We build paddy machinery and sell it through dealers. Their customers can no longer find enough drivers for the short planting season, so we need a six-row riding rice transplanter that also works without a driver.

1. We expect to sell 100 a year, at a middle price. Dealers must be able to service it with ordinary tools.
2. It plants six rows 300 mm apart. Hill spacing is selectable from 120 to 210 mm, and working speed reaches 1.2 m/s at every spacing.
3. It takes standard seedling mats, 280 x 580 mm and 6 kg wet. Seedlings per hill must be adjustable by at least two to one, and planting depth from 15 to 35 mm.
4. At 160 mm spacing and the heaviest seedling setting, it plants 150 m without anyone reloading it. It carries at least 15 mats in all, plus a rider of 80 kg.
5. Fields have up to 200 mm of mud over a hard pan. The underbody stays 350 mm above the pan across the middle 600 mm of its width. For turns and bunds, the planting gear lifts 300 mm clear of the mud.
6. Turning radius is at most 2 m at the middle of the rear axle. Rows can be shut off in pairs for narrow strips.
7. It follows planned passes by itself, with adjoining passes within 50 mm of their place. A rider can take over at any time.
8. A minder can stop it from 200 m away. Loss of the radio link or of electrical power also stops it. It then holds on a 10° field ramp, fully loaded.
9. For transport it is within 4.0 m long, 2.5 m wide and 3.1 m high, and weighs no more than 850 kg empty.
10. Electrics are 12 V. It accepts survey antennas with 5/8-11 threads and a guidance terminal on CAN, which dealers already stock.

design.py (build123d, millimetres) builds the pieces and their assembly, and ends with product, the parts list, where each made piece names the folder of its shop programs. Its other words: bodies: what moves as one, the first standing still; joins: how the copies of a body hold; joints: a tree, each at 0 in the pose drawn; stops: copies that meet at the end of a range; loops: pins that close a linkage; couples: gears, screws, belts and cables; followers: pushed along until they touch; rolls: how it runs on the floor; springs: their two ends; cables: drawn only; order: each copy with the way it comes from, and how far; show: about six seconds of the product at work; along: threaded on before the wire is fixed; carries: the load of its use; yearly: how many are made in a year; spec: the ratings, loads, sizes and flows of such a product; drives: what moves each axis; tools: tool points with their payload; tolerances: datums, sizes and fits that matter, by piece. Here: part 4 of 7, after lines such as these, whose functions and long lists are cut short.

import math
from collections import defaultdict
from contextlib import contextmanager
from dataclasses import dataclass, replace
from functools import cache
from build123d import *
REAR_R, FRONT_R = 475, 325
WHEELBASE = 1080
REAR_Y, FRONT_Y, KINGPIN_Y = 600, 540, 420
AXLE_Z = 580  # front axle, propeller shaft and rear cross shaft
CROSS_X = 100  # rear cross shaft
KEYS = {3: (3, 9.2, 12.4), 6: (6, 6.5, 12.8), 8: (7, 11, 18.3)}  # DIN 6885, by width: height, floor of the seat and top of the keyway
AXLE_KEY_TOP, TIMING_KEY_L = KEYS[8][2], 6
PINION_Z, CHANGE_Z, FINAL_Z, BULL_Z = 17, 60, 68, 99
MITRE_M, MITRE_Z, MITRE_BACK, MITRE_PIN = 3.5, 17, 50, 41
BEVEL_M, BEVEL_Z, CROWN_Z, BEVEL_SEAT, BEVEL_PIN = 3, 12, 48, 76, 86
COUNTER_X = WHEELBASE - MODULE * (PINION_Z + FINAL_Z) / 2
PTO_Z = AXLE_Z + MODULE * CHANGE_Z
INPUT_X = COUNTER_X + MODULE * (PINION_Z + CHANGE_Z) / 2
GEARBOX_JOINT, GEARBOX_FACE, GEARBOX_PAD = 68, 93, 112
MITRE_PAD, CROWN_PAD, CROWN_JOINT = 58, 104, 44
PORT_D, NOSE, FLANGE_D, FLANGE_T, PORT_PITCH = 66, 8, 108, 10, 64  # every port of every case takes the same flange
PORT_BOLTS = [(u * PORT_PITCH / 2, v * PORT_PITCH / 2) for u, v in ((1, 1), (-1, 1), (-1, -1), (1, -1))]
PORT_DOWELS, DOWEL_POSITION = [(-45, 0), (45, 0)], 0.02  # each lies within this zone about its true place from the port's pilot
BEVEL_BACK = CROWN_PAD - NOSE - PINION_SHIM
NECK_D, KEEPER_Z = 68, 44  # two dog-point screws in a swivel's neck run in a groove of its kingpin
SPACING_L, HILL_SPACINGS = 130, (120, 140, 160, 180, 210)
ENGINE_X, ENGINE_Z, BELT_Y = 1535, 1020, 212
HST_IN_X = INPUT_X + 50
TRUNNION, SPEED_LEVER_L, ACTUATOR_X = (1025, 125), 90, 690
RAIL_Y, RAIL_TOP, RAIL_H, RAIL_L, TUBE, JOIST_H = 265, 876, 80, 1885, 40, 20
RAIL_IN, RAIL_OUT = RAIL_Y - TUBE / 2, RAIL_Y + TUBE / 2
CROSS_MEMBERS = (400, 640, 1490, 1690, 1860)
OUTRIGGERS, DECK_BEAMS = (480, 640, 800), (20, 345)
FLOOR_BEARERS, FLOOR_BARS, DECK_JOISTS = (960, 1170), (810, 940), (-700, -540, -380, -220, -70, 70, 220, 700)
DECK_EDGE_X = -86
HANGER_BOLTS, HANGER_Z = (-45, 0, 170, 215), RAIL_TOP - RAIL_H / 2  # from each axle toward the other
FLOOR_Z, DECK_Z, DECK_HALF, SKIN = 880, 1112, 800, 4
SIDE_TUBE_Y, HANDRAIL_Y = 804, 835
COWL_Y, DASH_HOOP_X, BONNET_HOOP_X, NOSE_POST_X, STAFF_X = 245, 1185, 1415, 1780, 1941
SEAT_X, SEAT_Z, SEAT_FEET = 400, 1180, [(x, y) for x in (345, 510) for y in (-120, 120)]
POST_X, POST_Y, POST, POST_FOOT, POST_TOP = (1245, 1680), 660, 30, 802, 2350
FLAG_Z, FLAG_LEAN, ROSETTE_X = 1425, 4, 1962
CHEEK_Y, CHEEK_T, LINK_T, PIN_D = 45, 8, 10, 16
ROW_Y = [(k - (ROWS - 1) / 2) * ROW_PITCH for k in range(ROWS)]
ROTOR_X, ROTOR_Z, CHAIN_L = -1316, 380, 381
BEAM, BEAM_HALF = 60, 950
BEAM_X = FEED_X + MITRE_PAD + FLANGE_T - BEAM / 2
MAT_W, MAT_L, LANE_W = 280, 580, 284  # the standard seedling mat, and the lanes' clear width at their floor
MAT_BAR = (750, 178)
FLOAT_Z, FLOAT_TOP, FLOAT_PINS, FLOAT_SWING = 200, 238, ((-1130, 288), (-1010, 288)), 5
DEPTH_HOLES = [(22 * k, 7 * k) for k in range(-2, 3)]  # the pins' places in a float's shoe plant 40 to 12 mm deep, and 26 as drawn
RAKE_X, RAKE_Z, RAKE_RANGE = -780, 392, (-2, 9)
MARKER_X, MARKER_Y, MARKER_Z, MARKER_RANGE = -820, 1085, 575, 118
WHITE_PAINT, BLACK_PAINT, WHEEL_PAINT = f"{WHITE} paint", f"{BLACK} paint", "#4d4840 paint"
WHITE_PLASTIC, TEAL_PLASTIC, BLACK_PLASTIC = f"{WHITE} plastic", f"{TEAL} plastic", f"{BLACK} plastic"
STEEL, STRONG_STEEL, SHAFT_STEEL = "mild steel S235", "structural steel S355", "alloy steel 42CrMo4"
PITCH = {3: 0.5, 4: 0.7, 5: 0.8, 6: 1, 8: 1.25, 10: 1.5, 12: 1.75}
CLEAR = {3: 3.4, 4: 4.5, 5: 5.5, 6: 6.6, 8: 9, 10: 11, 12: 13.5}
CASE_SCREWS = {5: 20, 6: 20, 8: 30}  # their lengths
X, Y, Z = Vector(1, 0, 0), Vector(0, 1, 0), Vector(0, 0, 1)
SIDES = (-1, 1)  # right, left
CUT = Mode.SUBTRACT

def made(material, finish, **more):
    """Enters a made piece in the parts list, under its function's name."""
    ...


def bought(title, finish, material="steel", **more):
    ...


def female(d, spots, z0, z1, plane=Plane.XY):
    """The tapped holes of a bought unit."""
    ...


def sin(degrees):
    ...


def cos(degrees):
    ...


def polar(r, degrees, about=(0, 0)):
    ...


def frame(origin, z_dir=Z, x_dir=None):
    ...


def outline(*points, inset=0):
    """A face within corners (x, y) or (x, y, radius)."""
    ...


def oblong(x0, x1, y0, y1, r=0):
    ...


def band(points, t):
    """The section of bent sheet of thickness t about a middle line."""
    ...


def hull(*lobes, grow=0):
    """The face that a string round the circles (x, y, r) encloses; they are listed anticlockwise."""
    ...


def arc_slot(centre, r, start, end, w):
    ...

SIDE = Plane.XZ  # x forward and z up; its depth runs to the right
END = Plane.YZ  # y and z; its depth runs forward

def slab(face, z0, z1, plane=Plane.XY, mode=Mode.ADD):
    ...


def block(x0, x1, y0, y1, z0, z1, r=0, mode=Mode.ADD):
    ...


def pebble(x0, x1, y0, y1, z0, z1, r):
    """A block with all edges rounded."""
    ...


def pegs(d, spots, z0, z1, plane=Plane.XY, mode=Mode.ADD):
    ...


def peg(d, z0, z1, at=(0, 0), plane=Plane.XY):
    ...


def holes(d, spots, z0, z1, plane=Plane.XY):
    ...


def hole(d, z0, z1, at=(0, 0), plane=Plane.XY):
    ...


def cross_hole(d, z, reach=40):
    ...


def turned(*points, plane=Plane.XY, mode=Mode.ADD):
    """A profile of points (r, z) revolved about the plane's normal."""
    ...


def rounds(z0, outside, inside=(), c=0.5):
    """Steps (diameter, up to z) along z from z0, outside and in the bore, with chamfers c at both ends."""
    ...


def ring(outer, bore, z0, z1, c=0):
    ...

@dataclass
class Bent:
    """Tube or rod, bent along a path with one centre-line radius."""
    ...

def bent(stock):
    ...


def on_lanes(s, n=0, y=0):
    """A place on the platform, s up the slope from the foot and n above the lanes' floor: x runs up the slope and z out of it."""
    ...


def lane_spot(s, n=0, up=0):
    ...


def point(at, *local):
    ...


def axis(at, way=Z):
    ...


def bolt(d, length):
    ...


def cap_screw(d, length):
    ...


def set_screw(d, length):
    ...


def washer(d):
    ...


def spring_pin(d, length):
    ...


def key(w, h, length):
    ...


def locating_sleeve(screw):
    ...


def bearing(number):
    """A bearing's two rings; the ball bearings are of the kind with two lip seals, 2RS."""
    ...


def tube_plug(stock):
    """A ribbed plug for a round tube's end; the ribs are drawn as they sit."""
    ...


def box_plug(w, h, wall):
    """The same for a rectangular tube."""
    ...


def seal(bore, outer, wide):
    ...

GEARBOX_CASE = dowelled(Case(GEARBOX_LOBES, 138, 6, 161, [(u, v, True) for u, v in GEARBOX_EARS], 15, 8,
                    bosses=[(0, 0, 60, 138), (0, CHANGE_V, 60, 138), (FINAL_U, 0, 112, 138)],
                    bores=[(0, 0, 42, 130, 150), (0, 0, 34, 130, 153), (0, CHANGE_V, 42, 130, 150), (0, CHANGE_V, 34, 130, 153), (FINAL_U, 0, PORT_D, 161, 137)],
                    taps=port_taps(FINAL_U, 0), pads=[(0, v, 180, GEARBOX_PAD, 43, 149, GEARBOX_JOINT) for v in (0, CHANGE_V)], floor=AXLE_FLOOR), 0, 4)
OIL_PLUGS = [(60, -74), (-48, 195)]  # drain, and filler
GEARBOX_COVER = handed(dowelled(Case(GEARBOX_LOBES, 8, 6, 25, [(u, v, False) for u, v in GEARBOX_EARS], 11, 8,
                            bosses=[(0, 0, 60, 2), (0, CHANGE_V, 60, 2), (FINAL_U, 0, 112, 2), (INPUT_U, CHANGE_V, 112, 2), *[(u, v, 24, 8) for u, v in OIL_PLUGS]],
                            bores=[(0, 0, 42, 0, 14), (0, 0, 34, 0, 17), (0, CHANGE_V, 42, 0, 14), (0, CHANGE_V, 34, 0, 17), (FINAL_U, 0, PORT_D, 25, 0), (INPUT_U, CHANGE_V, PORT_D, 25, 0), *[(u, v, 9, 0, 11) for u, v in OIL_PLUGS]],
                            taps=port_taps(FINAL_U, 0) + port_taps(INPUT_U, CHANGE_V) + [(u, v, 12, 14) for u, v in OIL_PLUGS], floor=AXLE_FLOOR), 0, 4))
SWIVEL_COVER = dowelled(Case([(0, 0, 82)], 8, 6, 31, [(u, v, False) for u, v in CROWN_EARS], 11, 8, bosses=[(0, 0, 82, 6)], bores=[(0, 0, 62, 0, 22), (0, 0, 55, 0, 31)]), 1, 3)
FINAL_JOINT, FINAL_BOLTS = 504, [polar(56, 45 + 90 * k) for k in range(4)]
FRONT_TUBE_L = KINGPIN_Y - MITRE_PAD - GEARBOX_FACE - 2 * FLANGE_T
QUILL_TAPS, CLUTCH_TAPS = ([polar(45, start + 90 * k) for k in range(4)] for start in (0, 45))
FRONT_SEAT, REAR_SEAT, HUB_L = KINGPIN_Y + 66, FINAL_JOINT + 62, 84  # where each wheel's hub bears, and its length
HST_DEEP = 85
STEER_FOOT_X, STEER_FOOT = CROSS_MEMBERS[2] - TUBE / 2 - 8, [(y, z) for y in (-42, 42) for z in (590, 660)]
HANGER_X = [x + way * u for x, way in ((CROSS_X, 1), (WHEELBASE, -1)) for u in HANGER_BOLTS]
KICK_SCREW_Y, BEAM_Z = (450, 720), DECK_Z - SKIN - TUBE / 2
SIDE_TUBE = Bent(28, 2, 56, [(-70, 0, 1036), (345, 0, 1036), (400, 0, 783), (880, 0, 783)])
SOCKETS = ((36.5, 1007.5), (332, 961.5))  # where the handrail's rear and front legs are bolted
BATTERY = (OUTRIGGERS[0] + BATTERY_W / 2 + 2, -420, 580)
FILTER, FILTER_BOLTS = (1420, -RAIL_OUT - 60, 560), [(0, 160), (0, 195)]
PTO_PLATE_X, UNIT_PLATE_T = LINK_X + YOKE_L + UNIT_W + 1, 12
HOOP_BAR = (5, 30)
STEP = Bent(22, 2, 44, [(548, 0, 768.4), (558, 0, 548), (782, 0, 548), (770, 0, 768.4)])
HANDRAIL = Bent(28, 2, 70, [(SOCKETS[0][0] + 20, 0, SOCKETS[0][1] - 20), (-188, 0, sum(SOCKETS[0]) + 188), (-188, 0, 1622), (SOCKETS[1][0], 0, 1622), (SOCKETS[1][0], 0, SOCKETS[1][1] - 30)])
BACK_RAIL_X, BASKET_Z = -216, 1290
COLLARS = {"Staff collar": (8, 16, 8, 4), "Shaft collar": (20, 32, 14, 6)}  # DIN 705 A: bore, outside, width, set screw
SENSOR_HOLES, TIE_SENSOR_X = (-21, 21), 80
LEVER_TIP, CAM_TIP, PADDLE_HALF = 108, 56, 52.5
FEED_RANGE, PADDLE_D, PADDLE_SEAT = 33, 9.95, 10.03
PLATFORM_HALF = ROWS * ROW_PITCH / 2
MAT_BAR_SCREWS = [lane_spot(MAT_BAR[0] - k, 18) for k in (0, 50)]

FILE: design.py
@made(STEEL, "zinc steel")
def make_feed_lever():
    with BuildPart() as p:
        slab(hull((0, 0, 23), (LEVER_TIP, 0, 12)), 0, 12)
        hole(32, 0, 12)
        hole(10, 0, 12, (LEVER_TIP, 0))
    return p.part


@made(SHAFT_STEEL, "zinc steel")
def make_feed_paddle():
    """A hardened pin, pressed into the feed lever; the cams strike its ends."""
    with BuildPart() as p:
        rounds(-PADDLE_HALF, [(PADDLE_D, 2), (PADDLE_SEAT, 14), (PADDLE_D, PADDLE_HALF)])
    return p.part


@bought("one-way roller clutch HF2520", "steel")
def make_one_way_clutch():
    with BuildPart() as p:
        ring(32.06, 25.05, 0, 20)  # its drawn cup is oversize until pressed in
    return p.part


@bought("hardened inner ring IR 20x25x20", "steel")
def make_clutch_race():
    with BuildPart() as p:
        ring(25, 20.04, 0, 20)
    return p.part


WIRE_KNEE = lane_spot(MAT_BAR[0] - 130, 45)
WIRE_WAY = (Vector(lane_spot(*MAT_BAR)) - Vector(WIRE_KNEE)).normalized()
WIRE_TOP = tuple(Vector(lane_spot(*MAT_BAR)) + 9 * WIRE_WAY)[:2]
MAT_WIRE = Bent(5, 0, 40, [(x, 0, z) for x, z in (WIRE_TOP, WIRE_KNEE, lane_spot(380, 42), lane_spot(110, 42))])
WIRE_Y = (-47, 47)


@made(STEEL, WHITE_PAINT)
def make_mat_bar():
    with BuildPart() as p:
        peg(12, -PLATFORM_HALF - 12, PLATFORM_HALF + 12)
        holes(5.1, [(0, y + v) for y in ROW_Y for v in WIRE_Y], -7, 7, END)
    return p.part


@made(STEEL, WHITE_PAINT)
def make_mat_bar_arm():
    with BuildPart() as p:
        (a, b), c = MAT_BAR_SCREWS, lane_spot(*MAT_BAR)
        slab(hull((*a, 10), (*c, 11)), 0, 4)
        slab(hull((*a, 11), (*b, 11)), 0, 4)
        holes(CLEAR[6], MAT_BAR_SCREWS, 0, 4)
        hole(12.3, 0, 4, c)
    return p.part


@made("stainless steel 304", "stainless steel")
def make_mat_wire():
    with BuildPart() as p:
        bent(MAT_WIRE)
    return p.part


# ---------------------------------------------------------------- floats, rakes and markers

FLOAT_PLAN = [(-1400, 110, 45), (-1100, 110, 100), (-1020, 185, 100), (-835, 185, 100), (-750, 120, 40)]  # x, half the width, corner radius
FLOAT_SOLE = [(-1450, FLOAT_Z, 0), (-885, FLOAT_Z, 250), (-700, FLOAT_Z + 72, 0)]
FLOAT_WALL, FLOAT_SCREWS, FLOAT_RECESS, FLOAT_SENSOR = 4, [(-1180, 0), (-1070, 0), (-960, 0)], 10, (-1222, 285)
RAKE_Y, RAKE_LUG_Y, RAKE_LEVER_Y = 620, 740, -800
RAKE_DROOP, RAKE_CRANK = 4, 75  # the tines reach the mud, and the lever, cranked inboard, passes the handrails as the unit lifts
RAKE_LEVER = Bent(25, 2.5, 50, [(RAKE_X + 14 * cos(42), 0, RAKE_Z + 14 * sin(42)), (RAKE_X + 92 * cos(42), 0, RAKE_Z + 92 * sin(42)), (-700, 0, 665), (-600, RAKE_CRANK, 920), (-392, RAKE_CRANK, 1085), (-358, RAKE_CRANK, 1133)])
MARKER_ARM = Bent(10, 0, 40, [(MARKER_X + 28, 0, MARKER_Z + 13.6), (-752, 0, 921), (-786, 0, 1064), (-850, 0, 1240), (-890, 0, 1340)])
MARKER_BOLTS = [(MARKER_Y - 70, MARKER_Z + s * 24) for s in SIDES]


def float_body(inset=0):
    plan = outline(*[(x, -y, r) for x, y, r in FLOAT_PLAN], *FLOAT_PLAN[::-1], inset=inset)
    side = outline(*FLOAT_SOLE, *[(x, z + FLOAT_TOP - FLOAT_Z, r) for x, z, r in FLOAT_SOLE[::-1]], inset=inset)
    solid = (Solid.extrude(plan, 400 * Z) & Solid.extrude(SIDE.offset(-200) * side, -400 * Y)).solid()
    skins = [e for f in solid.faces() if abs(f.normal_at().Z) > 0.5 for e in f.edges()]
    solid = solid.fillet(12 - inset, [e for e in skins if sum(e.is_same(other) for other in skins) == 1])
    bore, seat = CLEAR[8] / 2 + inset, FLOAT_RECESS + inset
    column = outline((0, -5), (22, -5), (22, inset), (14 + inset, inset, 6 - inset), (14 + inset, seat, 3 + inset), (bore, seat), (bore, 50), (0, 50))
    for spot in FLOAT_SCREWS:  # moulded-through columns take the bolts and keep the float tight
        solid -= Pos(*spot, FLOAT_Z) * Solid.revolve(SIDE * column, 360, Axis.Z)
    return solid


@made("HDPE", "#e4dfd0 plastic")
def make_float():
    with BuildPart() as p:
        add(float_body())
        add(float_body(FLOAT_WALL), mode=CUT)
    return p.part


@made(STEEL, WHITE_PAINT)
def make_float_shoe():
    with BuildPart() as p:
        y = CHEEK_Y - 2
        slab(band([(-y, FLOAT_TOP + 80), (-y, FLOAT_TOP + 1.5, 5), (y, FLOAT_TOP + 1.5, 5), (y, FLOAT_TOP + 80)], 3), -1240, -940, END)
        holes(PIN_D + 0.2, [(x + u, z + v) for x, z in FLOAT_PINS for u, v in DEPTH_HOLES], -50, 50, SIDE)
        holes(CLEAR[5], [(FLOAT_SENSOR[0], FLOAT_SENSOR[1] + v) for v in SENSOR_HOLES], -50, 0, SIDE)
        holes(CLEAR[8], FLOAT_SCREWS, FLOAT_TOP, FLOAT_TOP + 3)
    return p.part


@made(STRONG_STEEL, WHITE_PAINT)
def make_rake_shaft():
    with BuildPart() as p:
        ring(25, 20, RAKE_LEVER_Y - 15, RAKE_LUG_Y + 30)
    return p.part


@made(STEEL, WHITE_PAINT)
def make_rake_lug():
    with BuildPart() as p:
        x = BEAM_X + BEAM / 2 - RAKE_X
        slab(outline((x, -36), (24, -36, 20), (24, 64, 15), (x, 64, 8)), 0, 6)
        hole(25.3, 0, 6)
        hole(CLEAR[8], 0, 6, (0, 48))
    return p.part


@made(STEEL, WHITE_PAINT)
def make_rake_quadrant():
    with BuildPart() as p:
        slab(hull((0, 0, 20), *[(*polar(48, 90 - a), 14) for a in RAKE_RANGE[::-1]]), 0, 5)
        hole(25.3, 0, 5)
        slab(arc_slot((0, 0), 48, 90 - RAKE_RANGE[1], 90 - RAKE_RANGE[0], 8.1), 0, 5, mode=CUT)
    return p.part


@bought("NYLON M8", WHITE_PLASTIC, "PA6")
def make_friction_washer():
    with BuildPart() as p:
        ring(16, 8.4, 0, 1.6)
    return p.part


@made(STEEL, WHITE_PAINT)
def make_rake():
    """Closes a rear wheel's rut."""
    with BuildPart() as p:
        slab(outline((-22, -22, 15), (14, -22, 20), (112, 20, 20), (140, -10, 8), (136, -167, 3), (148, -177, 3), (166, -100, 4), (176, -157, 3), (188, -157, 3), (200, -100, 4), (214, -179, 3), (232, -179, 4), (258, -80, 15), (130, 72, 20), (-22, 22, 15)), 0, 4)
        hole(25.3, 0, 4)
    return p.part


@made(STRONG_STEEL, WHITE_PAINT)
def make_rake_lever():
    with BuildPart() as p:
        bent(RAKE_LEVER)
    return p.part


@made(STRONG_STEEL, WHITE_PAINT)
def make_rake_lever_plate():
    with BuildPart() as p:
        slab(hull((0, 0, 22), (*polar(66, 42), 13)), 0, 6)
        hole(25.3, 0, 6)
    return p.part


@bought("lever grip 25 x 60", WHITE_PLASTIC, "PVC")
def make_lever_grip():
    with BuildPart() as p:
        rounds(-45, [(32, 14)], c=2)
        hole(25.1, -45, 0)
    return p.part


@made(STEEL, WHITE_PAINT)
def make_marker_plate():
    with BuildPart() as p:
        slab(outline((BEAM_HALF - 130, ROTOR_Z + BEAM / 2), (BEAM_HALF, ROTOR_Z + BEAM / 2), (MARKER_Y + 28, MARKER_Z - 30, 12), (MARKER_Y + 28, MARKER_Z + 42, 12), (MARKER_Y - 95, MARKER_Z + 42, 20)), 0, 6)
        hole(26, 0, 6, (MARKER_Y, MARKER_Z))
        holes(CLEAR[6], MARKER_BOLTS, 0, 6)
    return p.part


@bought("worm gear motor 12 V 6 A, 20 N m, with end switches", "#b9bbbd paint", "aluminium", grams=1300, threads=female(6, [(-70, -24), (-70, 24)], 0, -12))
def make_marker_motor():
    with BuildPart() as p:
        slab(hull((0, 0, 34), (-70, 24, 10), (-70, -24, 10)), -36, 0)
        peg(44, -170, -60, (0, -26), END)
        peg(25, 0, 6)
        hole(12.1, -30, 6)
        hole(40.1, -24.1, -11.9)
        holes(6, [(-70, -24), (-70, 24)], 0, -12)
    return p.part


@bought("worm gear motor 12 V 6 A, 20 N m, with end switches", "steel")
def make_marker_motor_shaft():
    with BuildPart() as p:
        rounds(-29, [(12, -24), (40, -12), (12, 38)], c=0)
        cross_hole(5, 14)
    return p.part


@made(STEEL, BLACK_PAINT)
def make_marker_hub():
    with BuildPart() as p:
        ring(26, 12.03, 8, 40, 0.5)
        cross_hole(5, 14)
    return p.part


@made(STRONG_STEEL, "#55575a paint")
def make_marker_arm():
    with BuildPart() as p:
        bent(MARKER_ARM)
    return p.part


@made(STEEL, BLACK_PAINT)
def make_marker_blade():
    """Its tip draws a line in the mud 1,800 from the middle, which is the middle of the next pass."""
    with BuildPart() as p:
        slab(outline((-12, -50, 5), (12, -50, 5), (26, 50, 6), (-26, 50, 6)), 0, 3)
    return p.part


# ---------------------------------------------------------------- electrics

BOARD_L, BOARD_W = 150, 100
BOARD_HOLES = [(u * 68, v * 43) for u in SIDES for v in SIDES]
BOX_AT, BOX_H = (sum(DECK_BEAMS) / 2, 400, BEAM_Z - 62), 40  # the controller hangs under the rear deck
TERMINAL_AT = (1100, -500, 1580)


@made("FR4", "green")
def make_controller_board():
    with BuildPart() as p:
        block(-BOARD_L / 2, BOARD_L / 2, -BOARD_W / 2, BOARD_W / 2, 0, 1.6, 3)
        holes(3.2, BOARD_HOLES, 0, 1.6)
    return p.part


@bought("ISO7045 M3x6", "zinc steel")
def make_board_screw():
    with BuildPart() as p:
        rounds(-6, [(3, 0), (5.6, 2.4)], c=0.3)
    return p.part


LID_SCREWS = [(u * 88, v * 58) for u in SIDES for v in SIDES]
GLANDS = (-36, -12, 12, 36)


@bought("die-cast enclosure IP66 190 x 130 x 40 with flanges, glands and board posts", "#8d9094 paint", "aluminium", threads=female(3, BOARD_HOLES, 9, 2) + female(4, LID_SCREWS, BOX_H, BOX_H - 12))
def make_controller_box():
    with BuildPart() as p:
        block(-95, 95, -65, 65, 0, BOX_H, 7)
        block(-112, 112, -20, 20, 0, 4, 5)
        for x in GLANDS:
            pegs(19, [(1.6 * x, 24)], 60, 80, SIDE)
        block(-92, 92, -62, 62, 3, BOX_H, 4, CUT)
        pegs(12, LID_SCREWS, 2, BOX_H)
        pegs(7, BOARD_HOLES, 2, 9)
        holes(3, BOARD_HOLES, 9, 2)
        holes(4, LID_SCREWS, BOX_H, BOX_H - 12)
        holes(12, [(1.6 * x, 24) for x in GLANDS], 55, 80, SIDE)
        holes(CLEAR[5], [(-104, 0), (104, 0)], 0, 4)
    return p.part


@bought("die-cast enclosure IP66 190 x 130 x 40 with flanges, glands and board posts", "#8d9094 paint", "aluminium")
def make_controller_lid():
    with BuildPart() as p:
        block(-95, 95, -65, 65, 0, 3, 7)
        holes(CLEAR[4], LID_SCREWS, 0, 3)
    return p.part


@made(STEEL, BLACK_PAINT)
def make_controller_shelf():
    with BuildPart() as p:
        half = (DECK_BEAMS[1] - DECK_BEAMS[0] - TUBE) / 2 - 1.5
        slab(band([(-half, 70), (-half, -1.5, 5), (half, -1.5, 5), (half, 70)], 3), -250, 75, SIDE)
        holes(CLEAR[5], [(-104, 0), (104, 0)] + [(u, v) for u in (-50, 50) for v in (120, 205)], -3, 0)
    return p.part


@bought("inertial unit with CAN, 12 V 1 W", "#c9702a paint", "aluminium", grams=250)
def make_inertial_unit():
    with BuildPart() as p:
        block(-38, 38, -28, 28, 0, 30, 5)
        block(-58, 58, -12, 12, 0, 4, 4)
        holes(CLEAR[5], [(-50, 0), (50, 0)], 0, 4)
    return p.part


@bought("fuse and relay box 12 V, blade fuses 5 to 30 A, 80 A stop relay", BLACK_PLASTIC, "PA6", grams=350)
def make_fuse_box():
    with BuildPart() as p:
        block(-40, 40, -36, 36, 0, 50, 5)
        block(-58, 58, -12, 12, 0, 4, 4)
        holes(CLEAR[5], [(-50, 0), (50, 0)], 0, 4)
    return p.part


@bought("GNSS guidance terminal 12 V 15 W, dual-antenna RTK receiver, radio, CAN", "#efa63c plastic", "ABS", grams=1500, threads=female(6, [(0, -25), (0, 25)], 22, 10, END))
def make_terminal():
    with BuildPart() as p:
        pebble(-26, 22, -125, 125, -88, 88, 12)
        slab(oblong(-105, 105, -68, 68, 4), -27, -24, END, CUT)
        holes(6, [(0, -25), (0, 25)], 22, 10, END)
    return p.part


@made(STEEL, BLACK_PAINT)
def make_terminal_plate():
    with BuildPart() as p:
        block(-22, 22, -40, 40, 0, 4, 6)
        holes(CLEAR[6], [(0, -25), (0, 25)], 0, 4)
    return p.part


TERMINAL_ARM = Bent(16, 2, 36, [(TERMINAL_AT[0] + 26, TERMINAL_AT[1], TERMINAL_AT[2]), (1175, TERMINAL_AT[1], TERMINAL_AT[2]), (POST_X[0], -560, 1690), (POST_X[0], POST / 2 - POST_Y, 1690)])


@made(STEEL, BLACK_PAINT)
def make_terminal_arm():
    with BuildPart() as p:
        bent(TERMINAL_ARM)
    return p.part


@made(STEEL, BLACK_PAINT)
def make_antenna_bracket():
    with BuildPart() as p:
        slab(band([(2, -150), (2, 50, 7), (-45, 50)], 4), -20, 20, SIDE)
        hole(CLEAR[8], -2, 6, plane=END)
        hole(16.5, 46, 54, (-22, 0))
    return p.part


@bought("GNSS survey antenna 150 mm, 5/8-11 mount, TNC", WHITE_PLASTIC, "ASA", grams=450, threads=[{"male": False, "d": 15.875, "pitch": 2.309, "from": (0, 0, 0), "to": (0, 0, 18)}])
def make_gnss_antenna():
    with BuildPart() as p:
        turned((0, 0), (18, 0), (22, 18), (76, 26, 4), (76, 36, 4), (45, 50, 60), (0, 52))
        hole(15.875, 0, 18)
    return p.part


@bought("hexagon bolt 5/8-11 x 3/4", "zinc steel", threads=[{"male": True, "d": 15.875, "pitch": 2.309, "from": (0, 0, 0), "to": (0, 0, -19)}])
def make_antenna_bolt():
    with BuildPart() as p:
        slab(outline(*[polar(13.7, 60 * k) for k in range(6)]), 0, 10)
        peg(15.875, -19, 0)
    return p.part


@bought("UHF whip aerial 450 MHz with M6 base", "#3a3a3c plastic", "brass", grams=120, threads=female(6, [(0, 0)], 0, 14))
def make_radio_aerial():
    with BuildPart() as p:
        turned((0, 0), (14, 0), (14, 18), (6, 34), (3, 60), (3, 110), (7, 116), (7, 132), (2.5, 138), (1.2, 420), (0, 420))
        hole(6, 0, 14)
    return p.part


@bought("stub aerial for mobile data on a magnet base", BLACK_PLASTIC, "ABS")
def make_stub_aerial():
    with BuildPart() as p:
        rounds(0, [(20, 10), (14, 125)], c=2)
    return p.part


PANEL_THREAD = {"d": 22, "pitch": 1.5, "from": (0, 0, 0), "to": (0, 0, -14)}


@bought("emergency stop button 22 mm, two NC contacts 10 A", "#8c1a1a plastic", "PA6", threads=[{**PANEL_THREAD, "male": True}])
def make_stop_button():
    with BuildPart() as p:
        rounds(-45, [(19, -14), (22, 0), (29, 8), (22, 16), (40, 30)], c=2)
    return p.part


@bought("ignition key switch 22 mm 12 V 30 A", BLACK_PLASTIC, "PA6", threads=[{**PANEL_THREAD, "male": True}])
def make_key_switch():
    with BuildPart() as p:
        rounds(-40, [(19, -14), (22, 0), (29, 6)], c=1)
        block(-2, 2, -11, 11, 5, 30, 1)
    return p.part


@bought("illuminated push switch 22 mm 12 V", "#d9dcdf plastic", "PA6", threads=[{**PANEL_THREAD, "male": True}])
def make_mode_switch():
    """One hands the steering to the guidance terminal, the other the speed and the planting unit."""
    with BuildPart() as p:
        rounds(-32, [(19, -14), (22, 0), (29, 6), (23, 13)], c=1)
    return p.part


CONTROL_THREAD = [{"male": True, "d": 10, "pitch": PITCH[10], "from": (0, 0, 0), "to": (0, 0, -16)}]


@bought("choke cable with locking knob, M10 panel mount", BLACK_PLASTIC, threads=CONTROL_THREAD)
def make_choke_knob():
    with BuildPart() as p:
        rounds(-24, [(7, -16), (10, 0), (16, 8), (6, 88), (14, 98), (44, 110)], c=2)
    return p.part


@bought("vernier hand throttle with cable, M10 panel mount", BLACK_PLASTIC, threads=CONTROL_THREAD)
def make_hand_throttle():
    with BuildPart() as p:
        rounds(-24, [(7, -16), (10, 0), (16, 10), (12, 22), (24, 88)], c=2)
    return p.part


@bought("five-position selector knob with push-pull cable, M10 panel mount", BLACK_PLASTIC, threads=CONTROL_THREAD)
def make_spacing_knob():
    with BuildPart() as p:
        rounds(-24, [(7, -16), (10, 0), (16, 8), (44, 22)], c=2)
        block(-22, 22, -5, 5, 20, 38, 3)
    return p.part


HAND_LEVER = "friction-held drive lever with neutral detent, lift rocker and planting button, CAN, 12 V 0.5 W"


@bought(HAND_LEVER, BLACK_PLASTIC, "PA6", threads=[{**PANEL_THREAD, "male": True}])
def make_drive_lever_base():
    with BuildPart() as p:
        rounds(-40, [(19, -14), (22, 0), (48, 8)], c=1)
        for s in SIDES:
            slab(hull((-8, 10, 6), (8, 10, 6), (0, 22, 11)), 5.1 * s, 11 * s, SIDE)
        peg(10, -11, 11, (0, 22), SIDE)
    return p.part


@bought(HAND_LEVER, BLACK_PLASTIC, "PA6")
def make_drive_lever():
    """The rider's forward, neutral and reverse; moving it takes the machine back from the guidance."""
    with BuildPart() as p:
        slab(hull((0, 22, 12), (0, 70, 5)), -5, 5, SIDE)
        slab(hull((-21, 22, 5), (21, 22, 5)), -5, 5, SIDE)
        turned((0, 64), (12, 64, 4), (17, 135, 10), (0, 135))
        block(-20, -10, -6, 6, 100, 122, 2)  # lift rocker
        peg(12, 130, 138)  # planting button
        hole(10.1, -6, 6, (0, 22), SIDE)
    return p.part


@bought("radio emergency stop receiver 12 V 2 W, 300 m, contacts open when the link is lost", BLACK_PLASTIC, "PA6", grams=300, threads=female(6, [(0, 0)], 0, 14))
def make_stop_receiver():
    """Its hand transmitter stays with the minder on the bund."""
    with BuildPart() as p:
        pebble(-24, 24, -45, 45, 0, 46, 5)
        peg(9, 44, 75, (0, -28))
        hole(6, 0, 14)
    return p.part


@bought("panel nut M22x1.5", BLACK_PLASTIC, "PA6", threads=[{**PANEL_THREAD, "male": False, "to": (0, 0, -6)}])
def make_panel_nut():
    with BuildPart() as p:
        ring(29, 22, -6, 0)
    return p.part


# ---------------------------------------------------------------- what it carries

def mat(start, end):
    """A seedling mat on a lane, from start to end up the slope: soil, and tufts with room between them for the wires."""
    at = on_lanes((start + end) / 2).inverse()
    corners = [tuple(point(at, on_lanes(s, n).position))[::2] for n, way in ((0.4, 1), (28, -1)) for s in [start + (end - start) * k / 6 for k in range(7)][::way]]
    slab(outline(*corners), -112, 112, SIDE)
    slab(outline(*corners, inset=4.5), -MAT_W / 2, MAT_W / 2, SIDE)  # its edges ride over the lane's screws
    count = round((end - start) / 62)
    for k in range(count):
        for j, (y, half) in enumerate(((-97, 41), (0, 38), (97, 41))):
            spot = Plane(at * on_lanes(start + 6 + (end - start - 12) * (k + 0.5) / count, 20, y))
            high, long = 124 + (7 * k + 11 * j) % 24, (end - start) / count / 2
            star = lambda f, z: Wire.make_polygon([spot.from_local_coords((f * (1 - i % 2 * 0.3) * long * cos(30 * i), f * (1 - i % 2 * 0.3) * half * sin(30 * i), z)) for i in range(12)])
            add(Solid.make_loft([star(0.8, 0), star(0.98, high)], True))


FULL_MAT, USED_MAT = (1035 - MAT_L, 1035), (36, 270)


@bought("rice seedling mat 280 x 580", "#6f9a2c plastic", "foam", grams=6000, prop=True)
def make_full_mat():
    with BuildPart() as p:
        mat(*FULL_MAT)
    return p.part


@bought("rice seedling mat, half planted", "#6f9a2c plastic", "foam", grams=2500, prop=True)
def make_used_mat():
    with BuildPart() as p:
        mat(*USED_MAT)
    return p.part


@bought("bamboo flag pole 16 mm", "bamboo", "bamboo")
def make_flag_pole():
    with BuildPart() as p:
        peg(16, -65, 1300)
    return p.part


TIE_Z = 50  # above and below where the pole crosses the handrail


def tie_loop(z):
    """Round the handrail, the back rail and the flag pole."""
    lobes = (0, 0, 14.01), (z * sin(FLAG_LEAN) / cos(FLAG_LEAN), 22, 8.15), (BACK_RAIL_X - HANDRAIL.path[1][0], 0, 14.01)
    slab(hull(*lobes, grow=1.2), -2.4, 2.4)
    slab(hull(*lobes), -2.4, 2.4, mode=CUT)


@bought("cable tie 200 x 4.8", WHITE_PLASTIC, "PA6")
def make_lower_cable_tie():
    with BuildPart() as p:
        tie_loop(-TIE_Z)
    return p.part


@bought("cable tie 250 x 4.8", WHITE_PLASTIC, "PA6")
def make_upper_cable_tie():
    with BuildPart() as p:
        tie_loop(TIE_Z)
    return p.part


def flag(*corners):
    slab(outline(*corners), -1, 1, SIDE)
    ring(20, 16, min(c[1] for c in corners[:2]), max(c[1] for c in corners[:2]))


@bought("red flag with tie tapes", "#dd3b3e plastic", "cloth", grams=60)
def make_red_flag():
    with BuildPart() as p:
        flag((9, 690), (9, 1295), (130, 1190, 100), (225, 1040, 100), (275, 935), (215, 830, 100), (205, 690))
    return p.part


@bought("white flag with tie tapes", "#f4f4f6 plastic", "cloth", grams=60)
def make_white_flag():
    with BuildPart() as p:
        flag((9, 830), (9, 1295), (180, 1255, 100), (295, 1280), (335, 1170), (235, 1050, 100), (235, 880), (90, 880))
    return p.part


@bought("banner 1200 x 280 with tie tapes", "#ececf0 plastic", "cloth", grams=200)
def make_banner():
    with BuildPart() as p:
        block(-1, 1, -600, 600, -293, -13)
        for y in (-590, -200, 200, 590):
            slab(oblong(-14, 14, -14, 14, 3), y - 8, y + 8, SIDE)
        slab(oblong(-12.5, 12.5, -12.5, 12.5, 3), -600, 600, SIDE, CUT)
    return p.part


@bought("silk rosette 350 mm with tie tapes", "#d8232a plastic", "cloth", grams=300)
def make_rosette():
    with BuildPart() as p:
        turned((0, 0), (120, 0), (150, 60, 40), (110, 140, 60), (0, 160))
        for x in (-30, 10):
            slab(hull((0, STAFF_X - ROSETTE_X, 5), (0, 4, 5)), x, x + 15, END)
        hole(8, -40, 40, (0, STAFF_X - ROSETTE_X), END)
        for ring_r, z, count in ((128, 52, 11), (104, 112, 9), (48, 140, 5)):
            for k in range(count):
                add(Solid.make_box(62, 62, 62, Plane((-31, -31, -31))).moved(Pos(*polar(ring_r, 360 * k / count), z) * Rot(35 + 17 * k, 40, 23 * k)))
    return p.part


# ---------------------------------------------------------------- assembly: where each copy goes, on which body, and in which order

PLACES, BODIES, AT, BODY = defaultdict(list), defaultdict(list, frame=[]), {}, {}
JOINTS, JOINS, COUPLES, LOOPS, FOLLOWERS, STOPS, SPRINGS, DRIVES, ORDER = {}, [], [], [], [], [], [], [], []
BENCH, CARRIER, RINGS, WHEELS = [ORDER], ["frame"], defaultdict(list), []
HAND = {-1: "right", 1: "left"}
HOME = Location()


def xyz(*v):
    return [round(c, 5) for c in Vector(*v)]


def copy_of(piece, at, body=None, **joins):
    """Places a copy; joins: weld="Beam-1", press=[...] and so on."""
    PLACES[piece].append(at)
    name = f"{piece}-{len(PLACES[piece])}"
    AT[name], BODY[name] = at, body or CARRIER[-1]
    BODIES[BODY[name]].append(name)
    for kind, others in joins.items():
        JOINS.extend([name, other, kind] for other in ([others] if isinstance(others, str) else others))
    return name


def step(copies, way, far=60, **more):
    """way: where they come from, several straight moves, or a word for what is laid in place."""
    how = {"in_place": way} if isinstance(way, str) else {"path": [xyz(v) for v in way]} if isinstance(way, list) else {"from": xyz(way), "travel": far}
    BENCH[-1].append({"put": list(copies), **how, **more})
    return copies


def put(piece, at=HOME, way=1, far=60, body=None, **joins):
    """A copy in a step of its own; a way of 1 or -1 runs along its own z."""
    return step([copy_of(piece, at, body, **joins)], axis(at) * way if isinstance(way, int) else way, far)[0]


def put_unit(way, far, *parts):
    """The parts (piece, place, body) of one bought unit."""
    return step([copy_of(*part) for part in parts], way, far)


def fasten(piece, at, spots, z=0, body=None, more=2):
    """Screws or nuts at spots on a face."""
    length = int(piece.rpartition("x")[2]) if "x" in piece else 20
    return [put(piece, at * Pos(u, v, z), 1, length + more, body) for u, v in spots]


def pin(at, z, length, through, d=6, onward=None):
    way = [axis(at, X) * (length + 2), onward] if onward else 1
    return put(spring_pin(d, length), at * Pos(0, 0, z) * Rot(0, 90, 0), way, length + 2, BODY[through[0]], press=through)


def ball_bearing(at, z, way, housing, turning, number="6004", far=20):
    outer, inner = bearing(number)
    rings = step([copy_of(outer, at * Pos(0, 0, z), BODY[housing], press=housing), copy_of(inner, at * Pos(0, 0, z), turning)], axis(at) * way, far)
    RINGS[turning].append(rings[1])


def seat_rings(shaft):
    """The inner rings of the bearings just fitted are pressed on this shaft."""
    JOINS.extend([inner, shaft, "press"] for inner in RINGS.pop(BODY[shaft]))


def collar(piece, at, shaft, way=1, far=40):
    put(piece, at, way, far, BODY[shaft])
    bore, outer, wide, d = COLLARS[piece]
    put(set_screw(d, d), at * Pos(outer / 2, 0, wide / 2) * Rot(0, 90, 0), far=d + 2, body=BODY[shaft])


def twin_keys(axle, start, length, w=8, piece=None):
    high, floor, _ = KEYS[w]
    for turn in (0, 180):
        at = axle * Rot(0, 0, turn)
        put(piece or key(w, high, length), at * Pos(floor, 0, start), axis(at, X), 12)


def timing_key(at, start, body=None):
    put(key(3, 3, TIMING_KEY_L), at * Pos(KEYS[3][1], 0, start), [4 * axis(at, X), 25 * axis(at)], body=body)


def washered(piece, at, spots, z=0):
    """Bolts on plain washers."""
    d = int(piece.rpartition("M")[2].partition("x")[0])
    step([copy_of(washer(d), at * Pos(u, v, z)) for u, v in spots], axis(at), 5)
    fasten(piece, at, spots, z + d / 5)


@contextmanager
def aside(name, way, far=60, **more):
    """What is put within is built on the bench and then brought in as one."""
    BENCH.append([])
    yield
    ORDER.append({"group": name, "steps": BENCH.pop()})
    step(["@" + name], way, far, **more)


@contextmanager
def on(body):
    CARRIER.append(body)
    yield
    CARRIER.pop()


def joint(name, parent, at, about, kind="hinge", **more):
    """A joint, and the body of the same name that it moves."""
    JOINTS[name] = {"name": name, "type": kind, "on": parent, "moves": name, "at": xyz(at), "axis": xyz(about), **more}
    return name


def loop(a, b, at, about, **more):
    LOOPS.append({"between": [a, b], "at": xyz(at), "axis": xyz(about), **more})


def couple(follower, driver, **how):
    COUPLES.append({"follows": BODY[follower], "drive": BODY[driver], "between": [follower, driver], **how})


def geared(follower, driver, ratio, **more):
    """Two gears in mesh; ratio: the driver's teeth over the follower's."""
    sense = math.prod(round(axis(AT[c]).dot(Vector(JOINTS[BODY[c]]["axis"]))) for c in (follower, driver))
    couple(follower, driver, ratio=-ratio * sense, **more)


def meshed(at, z, mate, mate_z):
    """A gear's place, turned until its teeth stand in the gaps of its mate."""
    def towards(here, there):
        spot = point(here.inverse(), point(there, 0, 0, 50))
        return math.degrees(math.atan2(spot.Y, spot.X))
    return at * Rot(0, 0, towards(at, mate) - (0.5 - towards(mate, at) * mate_z / 360 % 1) * 360 / z)


def drive(name, by, rated, peak, speed, **more):
    DRIVES.append({"joint": name, "by": list(by), "rated": rated, "peak": peak, "speed": speed, **more})


def upright(y, x=0, z=0):
    """The place of a plate drawn in side view, with its left face at y."""
    return frame((x, y, z), -Y)


def plate_at(s, inner, t, x=0, z=0):
    """Such a plate on side s, from inner outward."""
    return upright(inner + t if s > 0 else -inner, x, z)


def across(x, y=0, z=0):
    """The place of a plate drawn in end view, with its rear face at x."""
    return frame((x, y, z), X, Y)


def way_of(angle):
    return Vector(cos(angle), 0, sin(angle))


def sleeved(spec):
    """The ears that have a locating sleeve round their screw."""
    return [(u, v) for u, v, _ in spec.ears if any(bore[:2] == (u, v) for bore in spec.bores)]


def fit_sleeves(case, spec, spots=None):
    step([copy_of(locating_sleeve(spec.screw), AT[case] * Pos(u, v, 0), BODY[case], press=case) for u, v in spots or sleeved(spec)], -axis(AT[case]), 10)

def close_case(cover, spec):
    fasten(cap_screw(spec.screw, CASE_SCREWS[spec.screw]), AT[cover], [(u, v) for u, v, tapped in spec.ears if not tapped], spec.ear)


def plug_end(tube, stock, end):
    """Closes the first (0) or the last (-1) end of a bent tube."""
    tip, before = (point(AT[tube], *stock.path[k]) for k in (end, 1 + 3 * end))
    put(tube_plug(stock), frame(tip, tip - before), far=16, press=tube)


def plug_box(tube, plug, length):
    for at in (Rot(180, 0, 0), Pos(0, 0, length)):
        put(plug, AT[tube] * at, far=16, press=tube)


def bolt_port(at, thick=FLANGE_T, length=25):
    fasten(bolt(8, length), at, PORT_BOLTS, thick)


def fit_dowels(at, spots, case):
    """Into a case at its port; they take the axle's torque."""
    step([copy_of("Dowel", at * Pos(u, v, -10), press=case) for u, v in spots], axis(at), 22)


def keep_swivel(neck, *onward):
    """Two dog points keep the kingpin in its neck; the nipple greases the bush through their groove. onward: the rest of their way out."""
    middle = AT[neck] * Pos(0, 0, KEEPER_Z)
    for s in SIDES:
        at = middle * Rot(90 * s, 0, 0)
        put("Dog screw", at * Pos(0, 0, 39.3), [100 * axis(at), *onward], body=BODY[neck])
        put("Jam nut", at * Pos(0, 0, NECK_D / 2), [100 * axis(at), *onward], body=BODY[neck])
    at = middle * Rot(0, -90, 0)
    put("Grease nipple", at * Pos(0, 0, NECK_D / 2), [10 * axis(at), 130 * axis(at, Y), *onward], body=BODY[neck])


# ---------------------------------------------------------------- frame


def build_frame():
    rails, members, beams, sides = {}, {}, {}, {}
    for x in CROSS_MEMBERS:
        members[x] = copy_of("Nose member" if x == CROSS_MEMBERS[-1] else "Cross member", frame((x, -RAIL_IN, RAIL_TOP - 30 - 10 * (x == CROSS_MEMBERS[1])), Y, Z))
    rails[-1] = put("Frame rail", frame((0, -RAIL_Y, HANGER_Z), X, Z), Z, weld=members.values())
    step(members.values(), Y)
    rails[1] = put("Frame rail", frame((0, RAIL_Y, HANGER_Z), X, Z), Y, weld=members.values())
    step([copy_of("Floor bar", frame((x, -RAIL_IN, RAIL_TOP - JOIST_H / 2), Y, Z), weld=rails.values()) for x in FLOOR_BARS], Z)
    for s in SIDES:
        step([copy_of("Rail sleeve", frame((x, s * RAIL_IN, HANGER_Z), s * Y), weld=rails[s]) for x in HANGER_X], s * Y, 45)
    cheeks = {s: put("Tower cheek", plate_at(s, CHEEK_Y, CHEEK_T), -X, weld=members[CROSS_MEMBERS[0]]) for s in SIDES}
    put("Bearing plate", across(PTO_PLATE_X, 0, PTO_Z), -Z, 140, weld=cheeks.values())
    for s in SIDES:
        put("Tower strut", frame((TUBE / 2, s * (CHEEK_Y + CHEEK_T), RAIL_TOP - 30), s * Y, Z), -X, weld=[cheeks[s], rails[s]])
    for x, piece in zip(DECK_BEAMS, ("Rear deck beam", "Seat beam")):
        posts = [put("Deck post", Pos(x, s * RAIL_Y, RAIL_TOP), weld=rails[s]) for s in SIDES]
        beams[x] = put(piece, frame((x, 20 - SIDE_TUBE_Y, BEAM_Z), Y, Z), Z, weld=posts + [*cheeks.values()] * (x == DECK_BEAMS[0]))
    step([copy_of("Deck joist", frame((DECK_BEAMS[0] + TUBE / 2, y, DECK_Z - SKIN - JOIST_H / 2), X, Z), weld=beams.values()) for y in DECK_JOISTS], Z)
    stubs = step([copy_of("Deck stub", frame((DECK_EDGE_X + TUBE / 2, y, DECK_Z - SKIN - JOIST_H / 2), X, Z), weld=beams[DECK_BEAMS[0]]) for y in DECK_JOISTS], Z)
    put("Deck edge bar", frame((DECK_EDGE_X, -DECK_JOISTS[-1] - TUBE, DECK_Z - SKIN - JOIST_H / 2), Y, Z), -X, weld=stubs)
    put("Controller shelf", Pos(BOX_AT), -1, 80, weld=beams.values())
    put("Actuator lug", Pos(CROSS_MEMBERS[1] + TUBE / 2, TRUNNION[1] + SPEED_LEVER_L, PTO_Z + 80), X, weld=members[CROSS_MEMBERS[1]])
    backing = put("Steering post", frame((CROSS_MEMBERS[2], 0, RAIL_TOP - 60), -Z), weld=members[CROSS_MEMBERS[2]])
    put("Steering bracket", across(STEER_FOOT_X), -1, weld=[members[CROSS_MEMBERS[2]], backing])
    put("Engine plate", Pos(ENGINE_X, 0, RAIL_TOP), weld=[members[x] for x in CROSS_MEMBERS[2:4]])
    put("Staff lug", Pos(STAFF_X, 0, RAIL_TOP - 20), X, weld=members[CROSS_MEMBERS[4]])
    put("Dash hoop", Pos(DASH_HOOP_X, 0, 0), weld=rails.values())
    put("Bonnet hoop", Pos(BONNET_HOOP_X, 0, 0), weld=rails.values())
    put("Nose guard", HOME, -1, weld=rails.values())
    put("Filter plate", upright(-RAIL_OUT, *FILTER[::2]), weld=rails[-1])
    for s in SIDES:
        put("Nose post", plate_at(s, COWL_Y - HOOP_BAR[0], HOOP_BAR[0], NOSE_POST_X), Z, weld=rails[s])
        put("Seat arm", frame((DECK_BEAMS[1] + TUBE / 2, s * SEAT_FEET[1][1], BEAM_Z), X, Z), weld=beams[DECK_BEAMS[1]])
        ends = dict(beams)
        for x in OUTRIGGERS:
            ends[x] = put("Outrigger", frame((x, s * RAIL_OUT, RAIL_TOP - TUBE / 2), s * Y, Z), weld=rails[s])
        step([copy_of(piece, frame((x, s * RAIL_OUT, RAIL_TOP - TUBE / 2), s * Y, Z), weld=rails[s]) for x, piece in zip(FLOOR_BEARERS, ("Long floor bearer", "Floor bearer"))], s * Y)
        if s < 0:
            put("Battery tray", Pos(0, BATTERY[1], 0), -1, weld=ends[OUTRIGGERS[0]])
        lugs = [put("End lug", plate_at(s, SIDE_TUBE_Y - 20, 6, x, AT[tube].position.Z), s * Y, weld=tube) for x, tube in ends.items()]
        side = sides[s] = put("Side tube", Pos(0, s * SIDE_TUBE_Y, 0), s * Y, weld=lugs)
        for (x, z), seats in zip(SOCKETS, ([side, lugs[0]], side)):
            put("Handrail boss", frame((x, s * (SIDE_TUBE_Y - SIDE_TUBE.d / 2), z), s * Y), weld=seats)
        hoop_step = put("Step", Pos(0, s * SIDE_TUBE_Y, 0), -1, weld=side)
        put("Step tread", frame((668, s * SIDE_TUBE_Y, STEP.path[1][2] + STEP.d / 2), Z, s * X), weld=hoop_step)
        for x in POST_X:
            arm = put("Rack outrigger", frame((x, s * RAIL_IN, POST_FOOT - 6 - TUBE / 2), s * Y), -Z, weld=rails[s])
            put("Rack foot", Pos(x, s * POST_Y, POST_FOOT - 6), weld=arm)
    for s in SIDES:
        put("Muffler plate", plate_at(s, RAIL_OUT, 6), -Z, 90, weld=rails[s])
    for s in SIDES:
        plug_box(rails[s], box_plug(RAIL_H, TUBE, 3), RAIL_L)
        for end in (0, -1):
            plug_end(sides[s], SIDE_TUBE, end)


# ---------------------------------------------------------------- drive train

COUNTER = frame((COUNTER_X, 0, AXLE_Z), Y)
CHANGE = meshed(frame((COUNTER_X, 0, PTO_Z), Y), CHANGE_Z, COUNTER, CHANGE_Z)
INPUT = meshed(frame((INPUT_X, 0, PTO_Z), Y), PINION_Z, CHANGE, CHANGE_Z)
DIFFERENTIAL = meshed(frame((WHEELBASE, 0, AXLE_Z), Y), FINAL_Z, COUNTER, PINION_Z)
PROPELLER = meshed(frame((COUNTER_X, 0, AXLE_Z), -X), MITRE_Z, COUNTER, MITRE_Z)
CLUTCH = meshed(frame((COUNTER_X, 0, PTO_Z), -X), MITRE_Z, CHANGE, MITRE_Z)
REAR_PINION = frame((CROSS_X, 0, AXLE_Z), X, axis(PROPELLER, X))
REAR_CROWN = meshed(frame((CROSS_X, 0, AXLE_Z), -Y), CROWN_Z, REAR_PINION, BEVEL_Z)
FINAL_WAY = Vector(CROSS_X, 0, AXLE_Z - REAR_R).normalized()


def half_axle(s, x, face, tube, length, turning, outer_way, piece, at):
    """Welds a tube between two flanges, with its hanger, shaft and bearings; the front ones seal the gearbox's oil in."""
    front = x == WHEELBASE
    inner, outer = frame((x, s * face, AXLE_Z), s * Y), frame((x, s * (face + length + 2 * FLANGE_T), AXLE_Z), -s * Y, outer_way)
    flanges = [put("Axle flange", inner)]
    pipe = put(tube, inner * Pos(0, 0, FLANGE_T), weld=flanges[0])
    put("Axle hanger", plate_at(s, RAIL_OUT, 8, x, AXLE_Z) * (Pos(0, 0, 8) * Rot(0, 180, 0) if front else HOME), s * Y, 200, weld=pipe)
    flanges.append(put("Axle flange", outer, -1, weld=pipe))
    if front:
        put(seal(20, 28, 7), inner * Pos(0, 0, 5), -1, 25, press=flanges[0])
    with aside(f"{HAND[s]} {piece.lower()}", s * Y, 480):
        shaft = put(piece, at, body=turning)
        ball_bearing(outer, -NOSE, -1, flanges[1], turning, far=85)
    ball_bearing(inner, -NOSE, -1, flanges[0], turning, far=70)
    seat_rings(shaft)
    return inner, outer, shaft


@contextmanager
def stub_axle(piece, at, turning, joint_y, seat, case, cover, spec):
    """A wheel's axle shaft takes what is put within and its outer bearing on the bench, goes into the cover, and with that into the case."""
    fit_sleeves(case, spec)
    with aside(f"{turning} cover", axis(at), 200):
        lid = put(cover, frame(point(at, 0, 0, joint_y), axis(at), axis(AT[case], X)), body=BODY[case])
        for u, v, _, inner in spec.seats:
            ball_bearing(AT[lid] * Pos(u, v, 0), inner, -1, lid, "cross shaft", "6204")
        with aside(f"{turning} axle", -axis(at), 220), on(turning):
            stub = put(piece, at)
            yield stub
            ball_bearing(at, seat - 16, 1, lid, turning, "6206", 150)
        put(seal(40, 55, 7), at * Pos(0, 0, seat + 1.5), far=150, body=BODY[case], press=lid)
    close_case(lid, spec)
    seat_rings(stub)


def front_knuckle(s, half_mitre):
    hand, centre = HAND[s], Vector(WHEELBASE, s * KINGPIN_Y, FRONT_R)
    knuckle = joint(f"{hand} knuckle", "frame", centre, Z)
    shaft_body, wheel = joint(f"{hand} kingpin shaft", "frame", centre, Z), joint(f"{hand} front wheel", knuckle, centre, Y)
    spindle, neck_at, top = Location(centre), Pos(centre + CROWN_PAD * Z), frame((WHEELBASE, s * KINGPIN_Y, AXLE_Z - MITRE_PAD), -Z)
    crown_at = meshed(frame(centre, s * Y), CROWN_Z, spindle, BEVEL_Z)
    axle = crown_at * Pos(0, 0, -KINGPIN_Y)
    with aside(f"{hand} knuckle", -Z, 90):
        with on(knuckle):
            neck = put("Swivel neck", neck_at)
            put("Swivel bush", neck_at, far=70, press=neck)
            put("Steering arm", frame(point(neck_at, 0, 0, FLANGE_T + 10 * (s < 0)), s * Z), Z, 75)
        with aside(f"{hand} kingpin", Z, 80):
            kingpin = put("Kingpin", top)
            put("Swivel seal", top * Pos(0, 0, FLANGE_T), far=75, press=kingpin)
        keep_swivel(neck)
        with on(shaft_body):
            with aside(shaft_body, -Z, 170):
                shaft = put("Kingpin shaft", spindle)
                ball_bearing(neck_at, -NOSE, -1, neck, shaft_body, "32005", 40)
            ball_bearing(top, -NOSE, -1, kingpin, shaft_body, far=45)
            seat_rings(shaft)
            mitre = put("Spiral mitre gear", frame((WHEELBASE, s * KINGPIN_Y, AXLE_Z), -Z), Z)
            pin(AT[mitre], MITRE_PIN, 32, [mitre, shaft])
            put("Pinion shim", spindle * Pos(0, 0, BEVEL_BACK), -1, 30)
            pinion = put("Bevel pinion", spindle, -1, 30)
            pin(spindle, BEVEL_PIN, 35, [pinion, shaft], 8)
        with aside(f"{hand} swivel case", -Z, 70), on(knuckle):
            case = put("Swivel case", frame(point(crown_at, 0, 0, CROWN_JOINT), -s * Y, Z))
            with stub_axle("Front axle shaft", axle, wheel, KINGPIN_Y + CROWN_JOINT, FRONT_SEAT, case, "Swivel cover", SWIVEL_COVER) as stub:
                crown = put("Crown wheel", crown_at, far=140)
                pin(crown_at, 40, 50, [crown, stub], 10)
                ball_bearing(AT[case], 79, 1, case, wheel)
        with on(knuckle):
            bolt_port(neck_at, FLANGE_T + 10, 35)
    bolt_port(top)
    geared(mitre, half_mitre, 1, unit=True)
    geared(crown, pinion, BEVEL_Z / CROWN_Z, unit=True)
    return axle


def quill(shaft_at, piece, turning, tail):
    """A mitre gear on its shaft and bearings, with what tail puts on the other end; bolted to the gearbox's rear."""
    at = frame(point(shaft_at, 0, 0, GEARBOX_PAD), -X)
    with aside(f"{turning} quill", -X, 110):
        housing = put("Gearbox quill", at)
        put(seal(20, 28, 7), at * Pos(0, 0, MITRE_BACK - GEARBOX_PAD + 13), -1, 25, press=housing)
        with aside(f"{turning} with its gear", X, 700):  # the front bearing is pressed on at the bench, where a sleeve reaches its inner ring
            shaft = put(piece, shaft_at, body=turning)
            ball_bearing(at, MITRE_BACK - GEARBOX_PAD, -1, housing, turning, far=45)
            mitre = put("Mitre gear", shaft_at, -1, 40, turning)
            pin(shaft_at, MITRE_PIN, 32, [mitre, shaft])
        ball_bearing(at, 18, 1, housing, turning, far=560)
        seat_rings(shaft)
    bolt_port(at)
    return mitre, shaft, tail(shaft_at * Pos(0, 0, GEARBOX_PAD + 30), shaft)


def fit_brake(at, shaft):
    _, disc = put_unit(-X, 560, ("Brake body", frame(at.position, -X)), ("Brake disc", at, BODY[shaft]))
    pin(at, 44, 32, [disc, shaft])
    fasten(cap_screw(8, 65), frame(at.position, -X), QUILL_TAPS, 36)


def fit_clutch(at, shaft):
    """The spacing gearbox, and behind it the planting clutch."""
    square, output = frame(at.position, -X), joint("spacing output", "frame", at.position, X)
    put(key(6, 6, 28), at * Pos(6.5, 0, 1), axis(at, X), 10, BODY[shaft])
    _, fast, slow = put_unit(-X, 60, ("Spacing case", square), ("Spacing input", at, BODY[shaft]), ("Spacing output", square, output))
    JOINS.append([fast, shaft, "press"])
    fasten(cap_screw(8, 130), square, QUILL_TAPS, SPACING_L - 30)
    couple(slow, fast, ratio=2 * math.pi * REAR_R * PINION_Z / BULL_Z * BEVEL_Z / CROWN_Z / HILL_SPACINGS[2], unit=True)  # in its middle gear
    tail = square * Pos(0, 0, SPACING_L)
    put(key(6, 6, 28), tail * Pos(6.5, 0, 1), axis(tail, X), 10, output)
    coil, rotor, hub = put_unit(-X, 60, ("Clutch coil", tail), ("Clutch rotor", tail, output), ("Clutch hub", tail, "planting"))
    JOINS.append([rotor, slow, "press"])
    fasten(cap_screw(8, 30), tail, CLUTCH_TAPS, -8)
    drive("planting", (coil, hub), 40, 50, 4080, brake=True)  # no motor of its own: the clutch passes on the gearbox's power, one turn a hill
    return hub


def fit_pulley(piece, at, shaft, section, key_floor):
    put(key(*section, 28), at * Pos(key_floor, 0, -14), axis(at, X), 10, BODY[shaft])
    return put(piece, at, far=40, body=BODY[shaft], press=shaft)  # its taper bush is drawn tight on the shaft by two screws


def build_gearbox():
    for name, at in (("counter shaft", COUNTER), ("change shaft", CHANGE), ("hst output", INPUT), ("differential", DIFFERENTIAL)):
        joint(name, "frame", at.position, Y)
    joint("propeller shaft", "frame", PROPELLER.position, X)
    joint("clutch shaft", "frame", CLUTCH.position, X)
    case = put("Gearbox case", upright(GEARBOX_JOINT, COUNTER_X, AXLE_Z))
    with aside("differential", Y, 170), on("differential"):
        put("Differential", DIFFERENTIAL)
        final = put("Final gear", DIFFERENTIAL * Pos(0, 0, -60), -1)
        fasten(bolt(8, 35), DIFFERENTIAL * Pos(0, 0, -60) * Rot(180, 0, 0), FINAL_BOLTS)
    shafts, mitres, changes = {}, {}, {}
    fit_sleeves(case, GEARBOX_CASE)
    # The differential, still without its half shafts, is held forward while the counter shaft's bearing passes the final gear
    with aside("gearbox cover", Y, 175, aside={copy: xyz(4 * X) for copy in BODIES["differential"]}):
        cover = put("Gearbox cover", frame((COUNTER_X, GEARBOX_JOINT, AXLE_Z), Y))
        for name, at in (("counter shaft", COUNTER), ("change shaft", CHANGE)):
            with aside(name, -Y, 170), on(name):
                shafts[name] = put(name.capitalize(), at)
                mitres[name] = put("Mitre gear", at, far=70)
                pin(at, MITRE_PIN, 32, [mitres[name], shafts[name]])
                twin_keys(at, 50, 20, 6, "Square ended key")
                changes[name] = put("Change gear", at * Pos(0, 0, 50), far=40)
                ball_bearing(at, -82, -1, case, name)
                ball_bearing(at, 70, 1, cover, name)
                seat_rings(shafts[name])
    close_case(cover, GEARBOX_COVER)
    for piece, (u, v) in zip(("Drain plug", "Filler plug"), OIL_PLUGS):
        put(piece, AT[cover] * Pos(u, -v, GEARBOX_COVER.top), far=15)

    hst_at, swash = Pos(INPUT_X, GEARBOX_FACE, PTO_Z), Pos(*TRUNNION, PTO_Z)
    joint("hst input", "frame", (HST_IN_X, BELT_Y, PTO_Z), Y)
    joint("speed lever", "frame", swash.position, Z)
    with aside("hydrostatic drive", Y, 60):
        hst, output, shaft_in, _ = put_unit(Y, 60, ("Hst case", hst_at), ("Hst output shaft", INPUT * Pos(0, 0, GEARBOX_FACE), "hst output"),
                                            ("Hst input shaft", frame((HST_IN_X, GEARBOX_FACE, PTO_Z), Y), "hst input"), ("Hst trunnion", swash, "speed lever"))
        pinion = put("Input pinion", INPUT * Pos(0, 0, 50), -1, 40, "hst output")
        pin(AT[pinion], 27, 32, [pinion, output])
        with on("speed lever"):
            put("Speed lever", swash * Pos(0, 0, 80), far=10)
            put("Lever washer", swash * Pos(0, 0, 86), far=10)
            fasten(bolt(6, 16), swash, [(0, 0)], 88)
    fasten(bolt(8, 100), frame(hst_at.position, Y), PORT_BOLTS, HST_DEEP)
    fit_pulley("Hst pulley", frame((HST_IN_X, BELT_Y, PTO_Z), Y), shaft_in, (6, 6), 6.5)

    propeller_mitre, propeller, _ = quill(PROPELLER, "Propeller shaft", "propeller shaft", fit_brake)
    clutch_mitre, _, hub = quill(CLUTCH, "Clutch shaft", "clutch shaft", fit_clutch)
    geared(mitres["counter shaft"], propeller_mitre, 1, unit=True)
    geared(final, shafts["counter shaft"], PINION_Z / FINAL_Z)
    geared(changes["change shaft"], changes["counter shaft"], 1)
    geared(pinion, changes["change shaft"], CHANGE_Z / PINION_Z)
    geared(clutch_mitre, mitres["change shaft"], 1, unit=True)
    drive("travel", (hst, output), 2400, 3500, 175, brake=True)  # all four wheels together at 145 and 210 bar, through 82:1; the brake is on the propeller shaft
    return propeller, hub


def build_front_axle(s):
    at = frame(DIFFERENTIAL.position, s * Y, axis(DIFFERENTIAL, X))
    with aside(f"{HAND[s]} front half axle", s * Y, 80):
        inner, outer, shaft = half_axle(s, WHEELBASE, GEARBOX_FACE, "Front axle tube", FRONT_TUBE_L, "differential", -Z, "Front half shaft", at)
        with on("differential"):
            put(key(6, 6, 40), at * Pos(6.5, 0, 36), axis(at, X), 10)
            mitre = put("Spiral mitre gear", frame(point(at, 0, 0, KINGPIN_Y), -s * Y, axis(at, X)), -1, 40)
            pin(at, KINGPIN_Y - MITRE_PIN, 32, [mitre, shaft])
        with aside(f"{HAND[s]} mitre case", s * Y):
            fit_dowels(outer, PORT_DOWELS[1:], put("Mitre case", frame(outer.position, s * Y, -Z)))
        bolt_port(outer)
    bolt_port(inner)
    return front_knuckle(s, mitre)
